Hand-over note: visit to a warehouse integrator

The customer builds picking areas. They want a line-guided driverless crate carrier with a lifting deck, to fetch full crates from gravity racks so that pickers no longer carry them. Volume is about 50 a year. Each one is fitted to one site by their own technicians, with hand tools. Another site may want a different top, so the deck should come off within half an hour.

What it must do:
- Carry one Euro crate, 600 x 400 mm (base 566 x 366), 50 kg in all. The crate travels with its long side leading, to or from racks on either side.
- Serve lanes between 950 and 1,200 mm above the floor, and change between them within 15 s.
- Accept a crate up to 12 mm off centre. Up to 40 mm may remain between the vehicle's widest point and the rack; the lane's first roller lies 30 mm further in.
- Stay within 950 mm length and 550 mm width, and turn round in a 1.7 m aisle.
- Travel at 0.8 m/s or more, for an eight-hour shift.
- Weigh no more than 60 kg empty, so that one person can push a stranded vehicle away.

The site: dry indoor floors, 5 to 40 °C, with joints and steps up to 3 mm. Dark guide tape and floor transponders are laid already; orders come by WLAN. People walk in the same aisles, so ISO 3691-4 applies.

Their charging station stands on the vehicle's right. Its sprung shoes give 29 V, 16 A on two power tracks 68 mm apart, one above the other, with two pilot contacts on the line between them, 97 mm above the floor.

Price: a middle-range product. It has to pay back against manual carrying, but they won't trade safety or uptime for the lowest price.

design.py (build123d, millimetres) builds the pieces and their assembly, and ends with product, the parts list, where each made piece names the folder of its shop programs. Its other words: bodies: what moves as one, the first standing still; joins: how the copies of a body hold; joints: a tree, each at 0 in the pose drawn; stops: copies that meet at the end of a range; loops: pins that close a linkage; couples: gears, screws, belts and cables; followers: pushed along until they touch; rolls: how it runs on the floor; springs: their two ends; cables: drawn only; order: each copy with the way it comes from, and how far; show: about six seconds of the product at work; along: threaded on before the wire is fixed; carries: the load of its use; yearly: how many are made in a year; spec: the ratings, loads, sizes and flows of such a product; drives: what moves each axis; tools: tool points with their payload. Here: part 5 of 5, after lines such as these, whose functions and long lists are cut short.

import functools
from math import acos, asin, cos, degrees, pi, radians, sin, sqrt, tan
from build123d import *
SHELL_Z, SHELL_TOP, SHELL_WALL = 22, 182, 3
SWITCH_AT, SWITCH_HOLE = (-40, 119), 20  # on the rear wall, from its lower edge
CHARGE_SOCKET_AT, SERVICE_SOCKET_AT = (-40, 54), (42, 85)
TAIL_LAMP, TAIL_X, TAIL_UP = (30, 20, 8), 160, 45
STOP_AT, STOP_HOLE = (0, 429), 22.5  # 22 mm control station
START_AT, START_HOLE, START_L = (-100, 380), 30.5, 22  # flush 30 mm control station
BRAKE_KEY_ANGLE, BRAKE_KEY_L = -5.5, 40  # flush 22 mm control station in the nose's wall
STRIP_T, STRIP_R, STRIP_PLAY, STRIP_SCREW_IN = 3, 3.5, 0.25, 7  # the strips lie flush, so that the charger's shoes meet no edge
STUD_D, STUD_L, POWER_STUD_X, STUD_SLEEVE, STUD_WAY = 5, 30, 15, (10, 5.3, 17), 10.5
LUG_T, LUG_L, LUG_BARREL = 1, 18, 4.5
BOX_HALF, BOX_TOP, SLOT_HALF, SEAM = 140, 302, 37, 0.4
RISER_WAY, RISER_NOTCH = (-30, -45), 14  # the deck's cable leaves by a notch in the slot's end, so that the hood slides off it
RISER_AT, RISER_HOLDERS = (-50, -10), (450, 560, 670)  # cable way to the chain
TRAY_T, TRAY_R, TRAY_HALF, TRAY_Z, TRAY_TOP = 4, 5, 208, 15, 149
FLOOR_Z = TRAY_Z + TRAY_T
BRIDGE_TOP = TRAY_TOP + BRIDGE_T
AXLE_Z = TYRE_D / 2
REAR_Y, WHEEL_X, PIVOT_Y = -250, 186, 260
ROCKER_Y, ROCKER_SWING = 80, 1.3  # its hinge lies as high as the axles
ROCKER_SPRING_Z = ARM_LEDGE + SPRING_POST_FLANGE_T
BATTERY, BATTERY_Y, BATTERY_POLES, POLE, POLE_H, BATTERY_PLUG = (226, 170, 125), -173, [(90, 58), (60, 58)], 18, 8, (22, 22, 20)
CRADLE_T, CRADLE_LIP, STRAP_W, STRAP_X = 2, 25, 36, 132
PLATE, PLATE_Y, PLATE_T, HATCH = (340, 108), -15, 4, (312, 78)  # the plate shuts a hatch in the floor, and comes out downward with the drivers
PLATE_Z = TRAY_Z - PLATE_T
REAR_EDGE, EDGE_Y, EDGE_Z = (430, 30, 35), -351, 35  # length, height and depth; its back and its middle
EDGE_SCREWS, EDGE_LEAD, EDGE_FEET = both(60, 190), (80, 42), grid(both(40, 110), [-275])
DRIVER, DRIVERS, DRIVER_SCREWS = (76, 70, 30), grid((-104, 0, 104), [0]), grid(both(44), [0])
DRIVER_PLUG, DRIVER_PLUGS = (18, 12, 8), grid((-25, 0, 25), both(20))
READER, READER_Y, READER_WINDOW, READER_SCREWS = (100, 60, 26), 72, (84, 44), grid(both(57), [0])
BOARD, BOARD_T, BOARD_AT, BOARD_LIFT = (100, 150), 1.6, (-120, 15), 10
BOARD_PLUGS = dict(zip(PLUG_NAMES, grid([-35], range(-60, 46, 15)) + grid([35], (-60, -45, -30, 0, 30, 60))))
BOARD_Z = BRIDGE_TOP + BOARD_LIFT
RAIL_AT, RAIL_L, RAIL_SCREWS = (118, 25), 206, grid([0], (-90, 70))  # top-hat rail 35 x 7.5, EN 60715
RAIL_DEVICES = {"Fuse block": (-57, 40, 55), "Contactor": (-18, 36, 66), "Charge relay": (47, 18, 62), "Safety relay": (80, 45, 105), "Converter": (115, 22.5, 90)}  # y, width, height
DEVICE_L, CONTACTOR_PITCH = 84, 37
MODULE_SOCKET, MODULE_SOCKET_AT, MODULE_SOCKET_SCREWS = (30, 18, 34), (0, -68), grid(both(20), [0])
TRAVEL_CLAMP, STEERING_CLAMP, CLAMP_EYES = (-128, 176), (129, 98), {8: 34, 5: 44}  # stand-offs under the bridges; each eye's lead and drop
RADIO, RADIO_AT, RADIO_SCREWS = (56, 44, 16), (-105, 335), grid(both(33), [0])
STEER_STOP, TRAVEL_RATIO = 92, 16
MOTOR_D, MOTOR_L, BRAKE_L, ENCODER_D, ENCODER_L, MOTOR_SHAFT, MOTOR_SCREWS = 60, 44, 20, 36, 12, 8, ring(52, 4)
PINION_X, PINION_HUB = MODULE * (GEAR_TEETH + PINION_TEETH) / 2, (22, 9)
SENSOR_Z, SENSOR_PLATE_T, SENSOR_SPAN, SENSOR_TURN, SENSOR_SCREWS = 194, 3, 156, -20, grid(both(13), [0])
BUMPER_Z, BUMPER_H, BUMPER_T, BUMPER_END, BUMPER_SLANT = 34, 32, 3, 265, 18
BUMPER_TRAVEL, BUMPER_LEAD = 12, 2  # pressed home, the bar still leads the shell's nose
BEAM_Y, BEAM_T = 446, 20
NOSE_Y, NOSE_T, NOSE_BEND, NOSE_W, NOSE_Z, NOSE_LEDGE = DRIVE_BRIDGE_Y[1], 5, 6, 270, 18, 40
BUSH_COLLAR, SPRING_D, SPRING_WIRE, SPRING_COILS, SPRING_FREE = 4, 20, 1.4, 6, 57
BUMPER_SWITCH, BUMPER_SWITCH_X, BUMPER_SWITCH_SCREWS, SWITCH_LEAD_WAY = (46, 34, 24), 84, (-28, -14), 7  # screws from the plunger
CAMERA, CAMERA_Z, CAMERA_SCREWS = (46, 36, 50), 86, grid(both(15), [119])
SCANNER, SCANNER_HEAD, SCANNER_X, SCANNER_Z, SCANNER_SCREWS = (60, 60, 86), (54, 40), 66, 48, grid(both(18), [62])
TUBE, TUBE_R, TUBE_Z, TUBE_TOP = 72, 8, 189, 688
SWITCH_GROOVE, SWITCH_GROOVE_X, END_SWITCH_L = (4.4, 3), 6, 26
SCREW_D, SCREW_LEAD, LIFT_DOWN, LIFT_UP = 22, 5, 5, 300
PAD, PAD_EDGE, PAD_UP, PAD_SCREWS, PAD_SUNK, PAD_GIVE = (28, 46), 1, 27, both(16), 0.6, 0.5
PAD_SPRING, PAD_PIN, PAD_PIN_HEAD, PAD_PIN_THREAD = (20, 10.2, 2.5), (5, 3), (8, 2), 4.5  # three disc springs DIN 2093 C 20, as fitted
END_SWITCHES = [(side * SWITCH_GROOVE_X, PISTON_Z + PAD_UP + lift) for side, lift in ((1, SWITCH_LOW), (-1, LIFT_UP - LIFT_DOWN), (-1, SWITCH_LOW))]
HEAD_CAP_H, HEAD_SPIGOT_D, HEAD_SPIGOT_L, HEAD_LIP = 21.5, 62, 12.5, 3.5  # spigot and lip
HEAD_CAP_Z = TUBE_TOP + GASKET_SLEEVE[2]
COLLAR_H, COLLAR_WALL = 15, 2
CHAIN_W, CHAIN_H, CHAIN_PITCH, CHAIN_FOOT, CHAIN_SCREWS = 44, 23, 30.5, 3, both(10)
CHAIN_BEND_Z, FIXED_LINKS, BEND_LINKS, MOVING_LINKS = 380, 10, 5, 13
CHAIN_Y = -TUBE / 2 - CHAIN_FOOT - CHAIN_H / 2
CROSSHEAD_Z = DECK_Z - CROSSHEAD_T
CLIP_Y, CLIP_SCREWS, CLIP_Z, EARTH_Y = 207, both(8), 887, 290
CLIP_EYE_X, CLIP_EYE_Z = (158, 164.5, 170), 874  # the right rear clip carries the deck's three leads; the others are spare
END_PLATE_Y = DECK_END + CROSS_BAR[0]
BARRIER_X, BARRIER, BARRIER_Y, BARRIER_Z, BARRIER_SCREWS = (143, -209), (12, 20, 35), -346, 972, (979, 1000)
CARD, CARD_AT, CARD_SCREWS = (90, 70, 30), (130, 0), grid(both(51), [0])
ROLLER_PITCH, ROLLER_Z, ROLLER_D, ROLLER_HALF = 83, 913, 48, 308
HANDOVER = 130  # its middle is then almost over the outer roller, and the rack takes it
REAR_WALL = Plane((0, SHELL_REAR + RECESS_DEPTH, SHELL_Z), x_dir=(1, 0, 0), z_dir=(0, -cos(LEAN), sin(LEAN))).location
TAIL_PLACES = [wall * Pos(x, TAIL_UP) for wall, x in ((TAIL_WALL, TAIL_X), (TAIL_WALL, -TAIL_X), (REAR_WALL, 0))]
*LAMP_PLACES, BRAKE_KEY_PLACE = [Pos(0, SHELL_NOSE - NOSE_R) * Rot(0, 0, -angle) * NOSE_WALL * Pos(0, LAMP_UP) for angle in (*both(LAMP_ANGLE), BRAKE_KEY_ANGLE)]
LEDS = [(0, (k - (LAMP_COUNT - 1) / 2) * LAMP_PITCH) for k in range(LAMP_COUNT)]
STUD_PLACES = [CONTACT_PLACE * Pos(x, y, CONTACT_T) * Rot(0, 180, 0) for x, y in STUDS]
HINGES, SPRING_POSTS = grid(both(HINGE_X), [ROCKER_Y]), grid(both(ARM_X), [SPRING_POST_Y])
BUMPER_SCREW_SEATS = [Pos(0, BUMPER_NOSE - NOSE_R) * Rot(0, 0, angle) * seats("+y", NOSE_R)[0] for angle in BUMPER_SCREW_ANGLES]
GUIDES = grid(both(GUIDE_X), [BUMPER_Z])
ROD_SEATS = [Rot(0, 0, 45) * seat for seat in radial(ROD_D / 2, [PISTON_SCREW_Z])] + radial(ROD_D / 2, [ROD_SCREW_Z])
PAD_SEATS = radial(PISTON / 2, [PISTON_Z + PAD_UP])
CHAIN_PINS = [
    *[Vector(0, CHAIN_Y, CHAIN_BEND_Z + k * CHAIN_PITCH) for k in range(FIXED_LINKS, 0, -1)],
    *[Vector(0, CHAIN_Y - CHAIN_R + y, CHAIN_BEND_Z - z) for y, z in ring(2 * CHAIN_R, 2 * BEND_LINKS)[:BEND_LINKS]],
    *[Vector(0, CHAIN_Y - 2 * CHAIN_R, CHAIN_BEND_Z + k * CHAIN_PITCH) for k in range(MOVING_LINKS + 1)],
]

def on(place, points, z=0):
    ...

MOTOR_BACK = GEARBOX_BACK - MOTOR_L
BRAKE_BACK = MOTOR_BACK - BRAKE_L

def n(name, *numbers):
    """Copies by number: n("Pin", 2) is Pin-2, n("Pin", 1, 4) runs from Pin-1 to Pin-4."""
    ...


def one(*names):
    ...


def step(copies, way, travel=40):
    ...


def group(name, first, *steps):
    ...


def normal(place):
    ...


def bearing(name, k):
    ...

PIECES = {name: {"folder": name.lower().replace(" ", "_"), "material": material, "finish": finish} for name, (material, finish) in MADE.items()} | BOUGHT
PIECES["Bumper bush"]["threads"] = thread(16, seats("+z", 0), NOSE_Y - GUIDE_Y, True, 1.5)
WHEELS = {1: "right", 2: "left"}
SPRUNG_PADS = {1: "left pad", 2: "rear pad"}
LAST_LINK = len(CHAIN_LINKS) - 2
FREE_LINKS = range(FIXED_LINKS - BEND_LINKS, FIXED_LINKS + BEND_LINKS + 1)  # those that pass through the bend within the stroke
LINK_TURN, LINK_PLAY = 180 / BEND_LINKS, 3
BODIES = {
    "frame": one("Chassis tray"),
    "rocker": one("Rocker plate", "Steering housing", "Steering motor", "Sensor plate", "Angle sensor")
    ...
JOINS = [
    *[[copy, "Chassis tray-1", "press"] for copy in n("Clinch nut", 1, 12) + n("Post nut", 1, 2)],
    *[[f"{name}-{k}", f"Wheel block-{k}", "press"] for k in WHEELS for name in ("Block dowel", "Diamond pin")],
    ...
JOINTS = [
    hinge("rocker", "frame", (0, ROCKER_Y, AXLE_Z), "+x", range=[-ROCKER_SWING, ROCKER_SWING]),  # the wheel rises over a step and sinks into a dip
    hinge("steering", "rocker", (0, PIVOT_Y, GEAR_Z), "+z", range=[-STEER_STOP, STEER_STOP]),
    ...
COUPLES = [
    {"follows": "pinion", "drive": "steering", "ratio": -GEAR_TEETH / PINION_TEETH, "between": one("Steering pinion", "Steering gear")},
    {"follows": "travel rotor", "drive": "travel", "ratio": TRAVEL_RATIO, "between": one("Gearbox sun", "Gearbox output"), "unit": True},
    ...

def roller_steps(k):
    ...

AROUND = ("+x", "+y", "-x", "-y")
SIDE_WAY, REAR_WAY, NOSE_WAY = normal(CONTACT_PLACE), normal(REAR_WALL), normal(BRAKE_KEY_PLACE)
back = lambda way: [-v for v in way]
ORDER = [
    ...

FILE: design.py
    group("shell", one("Shell"), step(one("Panel"), "+z"), step(n("Panel screw", 1, 2), "+z"), step(n("Panel washer", 1, 2), "-z"), step(n("Panel nut", 1, 2), "-z"),
          step(one("Stop button", "Start key"), "+z", 60), step(one("Button nut", "Start nut"), "-z", 50), step(one("Brake key"), NOSE_WAY, 60), step(n("Button nut", 2), back(NOSE_WAY), 50),
          group("contacts", one("Contact plate"), *[s for k, copy in enumerate(n("Power strip", 1, 2) + n("Pilot strip", 1, 2), 1) for s in (group(f"strip {k}", copy, step(n("Strip stud", k), SIDE_WAY)), step(f"@strip {k}", SIDE_WAY))],
                step(n("Strip screw", 1, 8), SIDE_WAY)),
          step("@contacts", SIDE_WAY), step(n("Contact screw", 1, 4), SIDE_WAY), step(n("Contact washer", 1, 4), back(SIDE_WAY)), step(n("Contact nut", 1, 4), back(SIDE_WAY)),
          *[step(n(name, 1, 4), back(SIDE_WAY)) for name in ("Stud sleeve", "Cable lug", "Lug nut")],
          step(one("Main switch", "Charge socket", "Service socket"), REAR_WAY), step(n("Socket frame", 1, 2), back(REAR_WAY)), step(n("Flange screw", 1, 4), REAR_WAY),
          step(n("Tail lamp", 1, 3), back(REAR_WAY)), *[step(n("Front lamp", k), back(normal(place))) for k, place in enumerate(LAMP_PLACES, 1)]),
    step("@shell", "+z", 300), step(n("Cover post", 1, 4) + n("Panel screw", 3, 5), "+z"),
    step(one("Bumper bar"), "+y", 240), *[step(n("Bumper screw", k), normal(seat)) for k, seat in enumerate(BUMPER_SCREW_SEATS, 1)],
    group("column", one("Column foot"), step(bearing("Lift", 1), "+z"), step(one("Bearing retainer"), "+z"), step(n("Retainer screw", 1, 4), "+z"),
          group("screw", one("Lead screw", "Lead nut"), step(one("Grease nipple"), "-x"), step(one("Piston"), "+z", 360), step(n("Nut screw", 1, 4), "-z"), step(one("Screw guide"), "+z"), step(one("Guide screw"), "+z")),
          step("@screw", "+z", 90), step(one("Lock nut"), "-z", 70), step(one("Lift rod"), "+z", 360),
          *[step(n("Rod screw", k), normal(seat)) for k, seat in enumerate(ROD_SEATS[:4], 1)],
          *[s for k, way in enumerate(AROUND[:2], 1) for s in (step(n("Slide pad", k), way), step(n("Pad screw", 2 * k - 1, 2 * k), way))], step(one("Magnet"), "+y"),
          *[s for k, way in enumerate(AROUND[2:], 1) for s in (step(n("Pad spring", k), way), step(n("Sprung pad", k), way), step(n("Pad pin", 2 * k - 1, 2 * k), way))],
          step(one("Column tube"), "+z", 680), step(n("Tube screw", 1, 4), "-z", 50), step(one("Port plug"), "-x"), step(n("End switch", 1, 3), "+y"), step(one("Head gasket"), "+z", 180), step(n("Gasket sleeve", 1, 4), "+z"),
          group("cap", one("Head cap"), step(one("Rod bush"), "+z"), step(one("Wiper"), "+z")), step("@cap", "+z", 200), step(n("Head cap screw", 1, 4), "+z", 50)),
    step("@column", "+z", 220), step(n("Foot screw", 1, 4), "+z"),
    step(one("Front cover"), "+z", 700), step(one("Column collar"), "+z", 560), step(n("Cable holder", 1, 3), "-x"), step(one("Chain end"), "-y"), step(n("Chain foot screw", 1, 2), "-y"),
    group("head", one("Rod head"), step(n("Dowel", 4) + one("Breather"), "+z")), step("@head", "+z", 60), *[step(n("Rod screw", k), way) for k, way in enumerate(AROUND, 5)],
    group("deck", one("Crosshead"), step(one("Chain plate"), "+z"), step(n("Chain plate screw", 1, 2), "+z"), step(one("Roller controller"), "-z"), step(n("Ear screw", 5, 6), "-z"),
          step(n("Chain end", 2), "+y"), step(n("Chain head screw", 1, 2), "-y"), step(n("Chain nut", 1, 2), "+y"),
          step(n("Side rail", 1, 2), "+z"), step(n("Rail foot screw", 1, 4), "-z"),
          *[s for k, out, inward in ((1, "+x", "-x"), (2, "-x", "+x")) for s in (step(n("Deck support", k), out), step(n("Cable clip", 2 * k - 1, 2 * k), inward), step(n("Support screw", 2 * k - 1, 2 * k) + n("Earth screw", 2 * k - 1, 2 * k) + n("Clip screw", 4 * k - 3, 4 * k), out))],
          step(one("Rear bar"), "-y"), step(n("Rail end screw", 1, 4), "-y"), step(one("Rear plate"), "-y"), step(n("End plate screw", 1, 6), "-y"),
          group("motor roller", one("Roller stator", "Roller drum"), step(n("Roller sleeve", 5), "-y", 580)), step("@motor roller", "+y", 700), step(one("Roller nut"), "-y"),
          *[s for k in range(1, 5) for s in (roller_steps(k), step(f"@roller {k}", "+y", 700), step(n("Roller washer", k), "-y"), step(n("Roller screw", k), "-y"))],
          *[{"put": [belt], "in_place": "threaded"} for belt in n("Belt", 1, 4)],  # stretched over the open ends of the rollers
          step(one("Front bar"), "+y"), step(n("Rail end screw", 5, 8), "+y"), step(one("Front plate"), "+y"), step(n("End plate screw", 7, 12) + n("Roller washer", 5, 9), "+y"), step(n("Roller screw", 5, 9), "+y"),
          step(n("Entry guide", 1, 2), "-y"), step(n("Entry guide", 3, 4), "+y"), step(n("Bracket screw", 9, 12), "+z"),
          step(n("Barrier bracket", 1, 2) + n("Reflector bracket", 1, 2), "+z"), step(n("Bracket screw", 1, 8), "+z"),
          step(n("Light barrier", 1, 2), "-x"), step(n("Barrier screw", 1, 4), "+x", 20), step(n("Reflector", 1, 2), "-y"), step(n("Reflector screw", 1, 4), "-y"), step(n("Reflector nut", 1, 4), "+y")),
    step("@deck", "+z", 200), step(n("Rod head screw", 1, 4), "+z", 100),
    # The linked chain is bent into its place and snapped into both end brackets, and the cable is laid in
    *[{"put": [link], "in_place": "threaded"} for link in n("Chain link", 1, LAST_LINK)],
    group("hood", one("Hood"), step(one("Grommet"), "+y", 15)), step("@hood", "-y", 500), step(n("Cover screw", 1, 4), "+z"),
    step(one("Crate"), "+z", 100),
]


# Cables
# The shell's leads pull out at the board's plugs, the rail's plug-in terminals and the brake key's plug, and pass no closed hole.
# With the shell off, a hand reaches the drivers' plugs through the tray's side windows, before the hatch is unscrewed.

BEND_DIAMETERS = 3.3


def laid(body, d, start, end, moves):
    """Straight runs along the axes. A move names an axis and where it ends; an axis alone runs as far as the end."""
    corners, r = [Vector(start)], BEND_DIAMETERS * d
    for move in moves.split():
        k, point = "xyz".index(move[0]), list(corners[-1])
        point[k] = float(move[1:] or tuple(end)[k])
        corners.append(Vector(point))
    ways = [(b - a).normalized() for a, b in zip(corners, corners[1:])]
    bends = [point for corner, a, b in zip(corners[1:], ways, ways[1:]) for point in ((corner - a * r, a), (corner + b * r, b))]
    return [[body, list(at), list(way)] for at, way in ((corners[0], ways[0]), *bends, (corners[-1], ways[-1]))]


def cable(d, *runs, colour="black"):
    return {"d": d, "finish": f"{colour} rubber", "through": [point for run in runs for point in run]}


def lead(d, start, end, moves, body="frame", colour="black"):
    return cable(d, laid(body, d, start, end, moves), colour=colour)


def terminal(device, side, y):
    """On the inner (-1) or outer (1) shoulder of a device on the rail."""
    return RAIL_AT[0] + side * 32, y, BRIDGE_TOP + 0.7 * RAIL_DEVICES[device][2]


def crest(device, x, y):
    return RAIL_AT[0] + x, y, BRIDGE_TOP + RAIL_DEVICES[device][2]


def flank(side, y, z):
    return RAIL_AT[0] + side * DEVICE_L / 2, y, z


def plug(name):
    return Vector(*BOARD_AT, BOARD_Z + BOARD_T) + Vector(BOARD_PLUGS[name])


def driver(axis, x, y):
    return Vector(0, PLATE_Y, PLATE_Z + PLATE_T + DRIVER[2] + DRIVER_PLUG[2]) + Vector(DRIVERS[("travel", "lift", "steering").index(axis)]) + Vector(x, y)


def behind(place, point, depth):
    return on(place, [point], -depth)[0].position


def link_body(k):
    return "frame" if k < FREE_LINKS[0] else "deck" if k > FREE_LINKS[-1] else f"link {k}"


pole = lambda k: Vector(0, BATTERY_Y, FLOOR_Z + CRADLE_T + BATTERY[2] + BATTERY_PLUG[2]) + Vector(BATTERY_POLES[k])
strip = lambda k: (STUD_PLACES[k] * Pos(0, LUG_L, STRIP_T + STUD_SLEEVE[2] + LUG_BARREL / 2)).position
module = lambda x: Vector(x, MODULE_SOCKET_AT[1], BRIDGE_TOP + MODULE_SOCKET[2])
card = lambda x: (CARD_AT[0] + x, -CARD[1] / 2, CROSSHEAD_Z - CARD[2] + 4)
barrier = lambda k: (BARRIER_X[k] - BARRIER[0] / 2, BARRIER_Y, BARRIER_Z)
through_clip = lambda d, k: laid("deck", d, (CLIP_EYE_X[k], -CLIP_Y - 20, CLIP_EYE_Z), card(CLIP_EYE_X[k] - CARD_AT[0]), "y-100 z y")
end_switch = lambda k: (END_SWITCHES[k][0], TUBE / 2 - SWITCH_GROOVE[1] / 2, END_SWITCHES[k][1] - END_SWITCH_L / 2)
brake_key = lambda x, y: behind(BRAKE_KEY_PLACE, (x, y), BRAKE_KEY_L)
tail_lamp = lambda k, x=0: behind(TAIL_PLACES[k], (x, 0), SHELL_WALL + TAIL_LAMP[2])
stop_button = lambda x, y, z: (STOP_AT[0] + x, STOP_AT[1] + y, z)
# The travel motor's two cables swing in level loops under the rocker, 300 long from their clamp, which leaves slack at full lock and for the rocker's 4 each way.
LOOP_X, LOOP_Y, LOOP_Z, LOOP_END = TRAVEL_CLAMP[0], PIVOT_Y + 30, {d: TRAY_TOP - drop for d, drop in CLAMP_EYES.items()}, {8: -60, 5: -76}
loop_start = lambda d: (LOOP_X, TRAVEL_CLAMP[1] + 6, LOOP_Z[d])
loop_bow = lambda d: [["steering", [(LOOP_X + LOOP_END[d]) / 2, LOOP_Y + (LOOP_END[d] - LOOP_X) / 2, LOOP_Z[d]], [1, 0, 0]]]
LANE_Z, ARCH_Z = 174, HEAD_CAP_Z + HEAD_CAP_H  # leads from the nose cross the rocker 10 above its highest place
HOME = f"z{LANE_Z} y133 z284 y z"  # along such a lane, and down on to the safety relay
IN_CHAIN = [[link_body(k), list((a + b) / 2), list((b - a).normalized())] for k, (a, b) in enumerate(zip(CHAIN_PINS, CHAIN_PINS[1:]))]
ARCH_WAY = Vector(0, CHAIN_Y) - Vector(RISER_AT)
RISER = [module(0), (*RISER_WAY, BOX_TOP - 20), (*RISER_WAY, BOX_TOP + COLLAR_H), (RISER_AT[0], RISER_WAY[1], 370), (*RISER_AT, RISER_HOLDERS[0] - 20), (*RISER_AT, ARCH_Z)]

# Rails
#   25.6 V battery, 30 A: battery -> pole plugs -> fuse block (main fuse and minus bar), 4 mm2 for each pole.
#   25.6 V drives, 25 A fuse: fuse block -> two contactors in series -> the three servo drivers (2.5 mm2), and by a 5 A fuse the module socket (1 mm2).
#   24 V control, 2.5 A: fuse block (3 A) -> main switch -> converter -> control board and safety relay; the board makes 3.3 V, 0.5 A.
#   24 V logic, 0.3 A: board -> drivers and roller controller, beside CAN. It stands through every stop, so encoders and light barriers keep counting.
#   25.6 V brake release, 1 A fuse: fuse block -> the stop button's third contact -> brake key -> the brake's cores in the travel driver's plug, behind a diode.
#   29 V charge, 16 A, 20 A fuse: power strips -> charge relay -> fuse block; the pilot strips tell the board to close the relay.
#   The capped charge socket has a 15 A fuse of its own, and also wakes a flat battery.
# Stop circuit, two channels: stop button, scanner, both bumper switches, rear edge, brake key and the charge socket's inhibit pin -> safety relay.
#   Its outputs feed the coils of both contactors, the drivers' torque-off inputs and the supply of the travel and lift brakes, so a coasting motor can't hold a brake open.
#   Loaded, it stops from 1 m/s in 0.45 m with all delays on a clean floor, and in 0.9 m with a grip of 0.3; the scanner's protective field is 1 m long, its warning field 1.9 m.
#   The safety encoder, both channels of the angle sensor and all three end switches run straight to the relay, each on a coded plug.
#   "Deck down" needs both lower switches on and the upper one off; the encoder's sine and cosine check each other, and are looped through to the travel driver.
#   The relay allows 0.3 m/s past 15 degrees of steering, 0.1 m/s with the deck raised, and 0.05 m/s with the rack's short field or backward.
#   At full lock it cuts the scanner's field off 0.8 m from the rear axle's middle, so that a turn fits the aisle.
#   From 0.05 m/s it stops in 9.3 of the bumper's 12: 2 to open the switch, 6.5 in 0.13 s of delay and 0.8 on the brake.
#   A dusty floor makes that 10.4. The rear edge opens after 6, and braking backward unloads the drive wheel, so there it stops in up to 14.8 of 20.
#   The board's safety plug takes STOPPED, WARN, KEY and BUMPER from the relay, and gives it ENABLE and RACK; angle, speed and deck height come over CAN.
#   On WARN the board slows to 0.3 m/s with the motor. It asks for RACK at a rack's transponder; the relay switches the field only once it measures 0.05 m/s.
#   Only the start key re-arms it, as it is let go, except when the scanner's field clears. Held with the bumper pressed, it lets the vehicle creep 0.1 m backward, and with the rear edge pressed 0.1 m forward.
#   The brake key opens the travel brake alone, with the main switch on or off, so that the vehicle can be pushed; the stop button shuts it again.
#   The drives give up at a tenth of the charge, which leaves hours for that brake.
# Travel motor (8 A, 20 A peak), its brake (0.4 A) and Hall sensors: left driver, one hybrid cable. Lift motor (7 A, 11 A peak), its brake (0.3 A) and encoder: middle driver.
# Steering motor (1.3 A, 3 A peak) and Hall sensors: right driver. The drivers share one CAN line from the board.
# Motor roller (2 A, 4 A peak), its brake and both light barriers: roller controller, fed with power, logic supply and CAN through the chain.
#   It limits the pull to 30 N, so a snagged crate stalls the roller before a wheel lifts.
# Control board: safety relay, line camera, transponder reader, radio, service socket and lamps, each on a plug of its own; the middle tail lamp shares the right one's.
CABLES = [
    lead(5, pole(0), terminal("Fuse block", -1, -70), "z215 x50 y x z", colour="red"),  # battery plus
    lead(5, pole(1), terminal("Fuse block", -1, -60), "z200 x20 y z235 x z"),  # battery minus
    lead(6, terminal("Fuse block", 1, -50), terminal("Contactor", 1, -5), "z230 y z"),  # drive rail
    lead(6, terminal("Contactor", -1, -25), terminal("Contactor", -1, 20), "z230 y z"),
    lead(6, terminal("Contactor", 1, 20), driver("steering", 25, -20), "z240 y-90 z135 x195 y x z"),
    lead(6, driver("steering", -25, -20), driver("lift", 25, -20), "z85 x z"),  # drive rail, logic supply, CAN and safe lines
    lead(6, driver("lift", -25, -20), driver("travel", 25, -20), "z85 x z"),
    lead(4, flank(-1, 10, 192), flank(-1, -50, 192), "x50 y x"),  # top module, through its own fuse
    lead(4, flank(-1, -41, 183), module(10), "x z230 y z"),
    cable(8, laid("frame", 8, driver("travel", -25, -20), (LOOP_X - 1, 64, 80), "z y"), laid("frame", 8, (LOOP_X, 136, LOOP_Z[8]), loop_start(8), "y"), loop_bow(8),
          laid("steering", 8, (LOOP_END[8], LOOP_Y, LOOP_Z[8]), (0, PIVOT_Y - 18, AXLE_Z + 24), "y z")),  # travel motor
    lead(6, driver("lift", -25, 20), (-166, 28, TRAY_TOP - 31), "z90 x-195 z45 y75 z y x"),  # lift motor

    cable(5, laid("frame", 5, driver("steering", 25, 20), (STEERING_CLAMP[0], 170, LOOP_Z[8]), "z y"), laid("rocker", 5, (STEERING_CLAMP[0], 230, LOOP_Z[8]), (PINION_X + 20, PIVOT_Y, 50), "y z x")),  # steering motor
    lead(5, crest("Fuse block", 12, -70), behind(REAR_WALL, (SWITCH_AT[0] + 5, SWITCH_AT[1]), 20), "z235 y-125 z200 y-285 x z y"),  # control rail
    lead(5, behind(REAR_WALL, (SWITCH_AT[0] - 5, SWITCH_AT[1]), 20), terminal("Converter", -1, 113), "y-285 z200 y z240 x z"),
    lead(4, flank(-1, 106, 195), plug("supply"), "x60 z225 x y z"),
    lead(4, terminal("Converter", 1, 114), terminal("Safety relay", 1, 70), "z250 y z"),
    lead(4, strip(0), flank(1, 42.5, 173), "z x180 y x", colour="red"),  # charge rail
    lead(4, strip(1), flank(1, 52.5, 166), "z x192 y x"),
    lead(6, behind(REAR_WALL, CHARGE_SOCKET_AT, 20), terminal("Fuse block", -1, -46), "y-265 z160 x y-132 z240 y z"),
    lead(6, crest("Charge relay", -8, 45), crest("Fuse block", -8, -45), "z245 y z"),
    lead(2, strip(2), plug("pilot") + Vector(0, 2.5), "z170 x203 y130 z155 x-120 z180 y x z"),  # pilot strips
    lead(2, strip(3), plug("pilot") - Vector(0, 2.5), "z170 x203 y-95 x-115 z185 y x z"),
    lead(3, plug("relay"), flank(-1, 55, 195), "z220 x-40 y x60 z x"),
    lead(4, stop_button(10, 0, 147.5), crest("Safety relay", 13, 92), f"x {HOME}"),  # stop circuit
    lead(4, (BUMPER_SWITCH_X, NOSE_Y, BUMPER_Z), crest("Safety relay", -4, 92), f"y374 z134 x y340 {HOME}"),
    lead(4, (-BUMPER_SWITCH_X, NOSE_Y, BUMPER_Z), crest("Safety relay", -12, 92), f"y366 z126 x y338 {HOME}"),
    lead(5, (SCANNER_X + 14, NOSE_Y + 20, SCANNER_Z + SCANNER[2]), crest("Safety relay", 4, 92), f"z{LANE_Z} x y133 z284 y z"),
    lead(3, (EDGE_LEAD[0], EDGE_Y, EDGE_LEAD[1]), flank(1, 95, 184), "y-335 z18.5 y-311 z110 x172 z162 y-270 z184 y x"),  # rear edge, under the shell's rim
    cable(3, laid("frame", 3, (START_AT[0] + 15, START_AT[1], 166), (RAIL_AT[0] + 20, 360, 166), "x y"), laid("frame", 3, (RAIL_AT[0] + 20, 330, LANE_Z), crest("Safety relay", 20, 92), "y133 z284 y z")),  # start key
    lead(3, brake_key(-5, -3), Vector(terminal("Safety relay", 1, 92)) - Vector(5, 0), f"y404 z153 x {HOME}"),
    lead(3, crest("Fuse block", 14, -50), stop_button(8, 6, 154), f"z292 y-20 x153 y133 z{LANE_Z} y z x", colour="red"),  # brake release
    lead(3, stop_button(-8, -6, 160), brake_key(0, 5), "x z y", colour="red"),
    lead(3, brake_key(5, -3), driver("travel", 0, 20), f"y422 x-150 z{LANE_Z} y122 z135 x z66 y z", colour="red"),
    cable(5, laid("frame", 5, flank(-1, 80, 180), loop_start(5), "x40 y142 x-90 z x y"), loop_bow(5),
          laid("steering", 5, (LOOP_END[5], LOOP_Y, 98), (BRAKE_BACK - ENCODER_L / 2, PIVOT_Y, AXLE_Z + ENCODER_D / 2), "y x z")),  # travel encoder
    cable(4, laid("rocker", 4, (0, PIVOT_Y - 18, SENSOR_Z - 6), (0, 225, SENSOR_Z - 6), "y"), laid("frame", 4, (0, 185, SENSOR_Z - 6), flank(-1, 92, SENSOR_Z - 6), "y165 x50 y x")),  # angle sensor
    lead(2, end_switch(0), flank(-1, 62, 205), "z y x"),  # end switches
    lead(2, end_switch(2), flank(-1, 68, 198), "z y x"),
    lead(2, end_switch(1), flank(-1, 62, 212), "z275 y x40 z x"),
    lead(2, crest("Fuse block", 0, -57), crest("Safety relay", 0, 62), "z275 y z"),  # inhibit pin
    lead(4, terminal("Safety relay", -1, 75), driver("lift", 25, 20), "z252 x y120 z70 y z"),  # torque off, brake supply and encoder signal
    lead(3, flank(1, 65, 220), flank(1, -25, 195), "x195 y z x"),
    lead(3, flank(1, 65, 205), flank(1, 25, 195), "x175 y90 z230 y z x"),
    lead(5, plug("safety"), flank(-1, 90, 215), "z x-50 y x"),
    lead(4, plug("drivers"), driver("travel", 0, -20), "z220 y-90 z140 y x z"),  # signals
    lead(4, plug("module"), module(-10), "z220 y x z"),
    lead(4, plug("reader"), (-20, READER_Y + 8, FLOOR_Z + READER[2]), "z185 x-95 y120 z140 y x z"),
    lead(4, plug("camera"), (-CAMERA[0] / 2, NOSE_Y + 20, CAMERA_Z + 30), f"z210 x-113 y120 z{LANE_Z} y200 x-143 y z x"),
    lead(4, plug("radio"), (RADIO_AT[0], RADIO_AT[1] - RADIO[1] / 2, BRIDGE_TOP + 12), "z200 x y280 z y"),
    lead(4, plug("service"), behind(REAR_WALL, SERVICE_SOCKET_AT, 20), "z185 x-120 y-90 z150 y-275 x z y"),
    lead(3, plug("left tail lamp"), tail_lamp(1), "z185 x-130 y-95 z150 x y-290 z y"),  # lamps
    lead(3, plug("right tail lamp"), tail_lamp(0), "z185 y-100 z150 x y-290 z y"),
    lead(3, tail_lamp(0, -8), tail_lamp(2), "y-290 x y"),
    lead(3, plug("left front lamp"), behind(LAMP_PLACES[1], LEDS[-1], SHELL_WALL + 8), f"z200 y285 z{LANE_Z} y400 z130 x z y"),
    lead(3, plug("right front lamp"), behind(LAMP_PLACES[0], LEDS[-1], SHELL_WALL + 8), f"z200 y175 x159 y285 z{LANE_Z} y400 z130 x z y"),
    lead(3, (MOTOR_BACK - BRAKE_L / 2, PIVOT_Y, AXLE_Z + 21), (MOTOR_BACK + 12, PIVOT_Y, AXLE_Z + MOTOR_D / 2), "z92 x z", "steering"),  # travel brake
    cable(7, [["frame", list(at), [0, 0, 1]] for at in RISER],
          [["frame", list(Vector(*RISER_AT, ARCH_Z + ARCH_WAY.length / 2) + ARCH_WAY / 2), list(ARCH_WAY.normalized())], ["frame", [0, CHAIN_Y, ARCH_Z], [0, 0, -1]]],
          IN_CHAIN, laid("deck", 7, CHAIN_PINS[-1] + Vector(0, 0, 15), card(-35), "z x y")),  # deck
    cable(5, laid("deck", 5, (0, -END_PLATE_Y - 12, ROLLER_Z), (0, -340, 851), "y-362 z y"), laid("deck", 5, (40, -270, CLIP_EYE_Z), (CLIP_EYE_X[0], -245, CLIP_EYE_Z), "x y"), through_clip(5, 0)),  # motor roller
    cable(4, laid("deck", 4, barrier(0), (CLIP_EYE_X[2], -300, CLIP_EYE_Z), "z x y"), through_clip(4, 2)),  # light barriers
    cable(4, [["deck", list(barrier(1)), [0, 0, -1]], ["deck", [-150, -END_PLATE_Y - 5, 882], [1, 0, 0]]],
          laid("deck", 4, (85, -END_PLATE_Y - 5, CLIP_EYE_Z), (CLIP_EYE_X[1], -300, CLIP_EYE_Z), "x y"), through_clip(4, 1)),
]


def lifted(pitches):
    """The deck raised by so many pitches: the chain's bend rolls along by half as many links."""
    entered = lambda t: 0 if t <= -1 else (1 + t) ** 2 / 2 if t <= 0 else 1 - entered(-t)
    bend = lambda k: LINK_TURN * (entered(k - FIXED_LINKS) - entered(k - FIXED_LINKS - BEND_LINKS))
    return {"lift": pitches * CHAIN_PITCH, **{f"link {k}": bend(k + pitches / 2) - bend(k) for k in FREE_LINKS[1:-1]}}


product = {
    "name": "Line-guided crate carrier with lifting column and roller deck",
    "yearly": 50,
    "pieces": PIECES,
    "bodies": BODIES,
    "joins": JOINS,
    "joints": JOINTS,
    "stops": [
        {"joint": "steering", "at": -STEER_STOP, "between": ["Stop pin-3", "Stop pin-1"]},
        {"joint": "steering", "at": STEER_STOP, "between": ["Stop pin-3", "Stop pin-2"]},
        {"joint": "lift", "at": -LIFT_DOWN, "between": one("Lead nut", "Bearing retainer")},
        {"joint": "lift", "at": LIFT_UP, "between": one("Lead nut", "Screw guide")},
        {"joint": "rocker", "at": -ROCKER_SWING, "between": one("Stop washer", "Drive bridge")},
        {"joint": "rocker", "at": ROCKER_SWING, "between": one("Spring post", "Drive bridge")},
        *[{"joint": body, "at": at, "between": [f"Sprung pad-{k}", stop]} for k, body in SPRUNG_PADS.items() for at, stop in ((-PAD_GIVE, "Piston-1"), (0, "Column tube-1"))],
        {"joint": "bumper", "at": 0, "between": one("Shoulder screw", "Bumper bush")},
        {"joint": "bumper", "at": BUMPER_TRAVEL, "between": one("Bumper beam", "Bumper bush")},
    ],
    "couples": COUPLES,
    "followers": [{"joint": f"{side} plunger", "between": [f"Switch plunger-{k}", "Bumper beam-1"], "toward": -1} for k, side in WHEELS.items()],
    "springs": [
        *[{"copy": f"Bumper spring-{k}", "from": ["frame", [x, NOSE_Y + BUSH_COLLAR, z]], "to": ["bumper", [x, BEAM_Y, z]]} for k, (x, z) in enumerate(GUIDES, 1)],
        *[{"copy": f"Rocker spring-{k}", "from": ["frame", [x, y, TRAY_TOP]], "to": ["rocker", [x, y, ROCKER_SPRING_Z]]} for k, (x, y) in enumerate(SPRING_POSTS, 1)],
        *[{"copy": f"Pad spring-{k}", "from": ["deck", list(seat.position)], "to": [body, list((seat * Pos(0, 0, PAD_SPRING[2])).position)]} for (k, body), seat in zip(SPRUNG_PADS.items(), PAD_SEATS[2:])],
    ],
    "loops": [{"between": [f"link {FREE_LINKS[-1]}", "deck"], "at": list(CHAIN_PINS[FREE_LINKS[-1] + 1]), "axis": [1, 0, 0]}],
    "rolls": {"along": [0, 1, 0], "wheels": [["travel", "Tyre-3"], ["right wheel", "Tyre-1"], ["left wheel", "Tyre-2"], ["right castor wheel", "Castor wheel-1"], ["left castor wheel", "Castor wheel-2"]], "driven_by": "travel"},
    "drives": [
        {"joint": "travel", "by": one("Travel stator", "Travel rotor"), "rated": 5.5, "peak": 14, "speed": 1125, "brake": True},
        {"joint": "steering", "by": one("Steering motor", "Steering shaft"), "rated": 5, "peak": 10, "speed": 60},
        {"joint": "lift", "by": one("Lift motor", "Lift shaft"), "rated": 1000, "peak": 1500, "speed": 25, "brake": True},
        # Brake, belts and sleeves hold the full crate with 100 N; curves are driven at 0.6 m/s2, which asks 30 N.
        {"joint": "roller 3", "by": one("Roller stator", "Roller drum"), "rated": 1.8, "peak": 4, "speed": 480, "brake": True},
    ],
    "tools": [{"on": "Crosshead-1", "at": [0, 0, ROLLER_Z + ROLLER_D / 2], "payload_kg": 50}],
    "carries": [{"on": n("Roller sleeve", 1, 5), "newtons": 490}],
    "cables": CABLES,
    "order": ORDER,
    "show": [
        {"move": {"steering": 50}, "seconds": 0.7},
        {"move": {"steering": 0}, "seconds": 0.7},
        {"move": {"travel": 540}, "seconds": 1.3},
        *[{"move": lifted(k), "seconds": 0.17, "steady": True} for k in range(1, 9)],
        {"move": {"roller 3": degrees(2 * HANDOVER / ROLLER_D), "crate": HANDOVER}, "seconds": 0.9},
        {"move": {"roller 3": 0, "crate": 0}, "seconds": 0.9},
        *[{"move": lifted(k), "seconds": 0.14, "steady": True} for k in reversed(range(8))],
    ],
    "spec": {
        "grams": 46000, "volts": 25.6, "watts": 74, "run_hours": 8,
        "loads": [
            {"on": "Bumper bar-1", "newtons": 280, "way": [0, -1, 0]},  # the travel drive's peak push
            {"on": "Roller sleeve-4", "newtons": 490, "way": [0, 0, -1]},  # the full crate on the outer roller
            {"on": "Stop button-1", "newtons": 150, "way": [0, 0, -1]},
        ],
    },
}
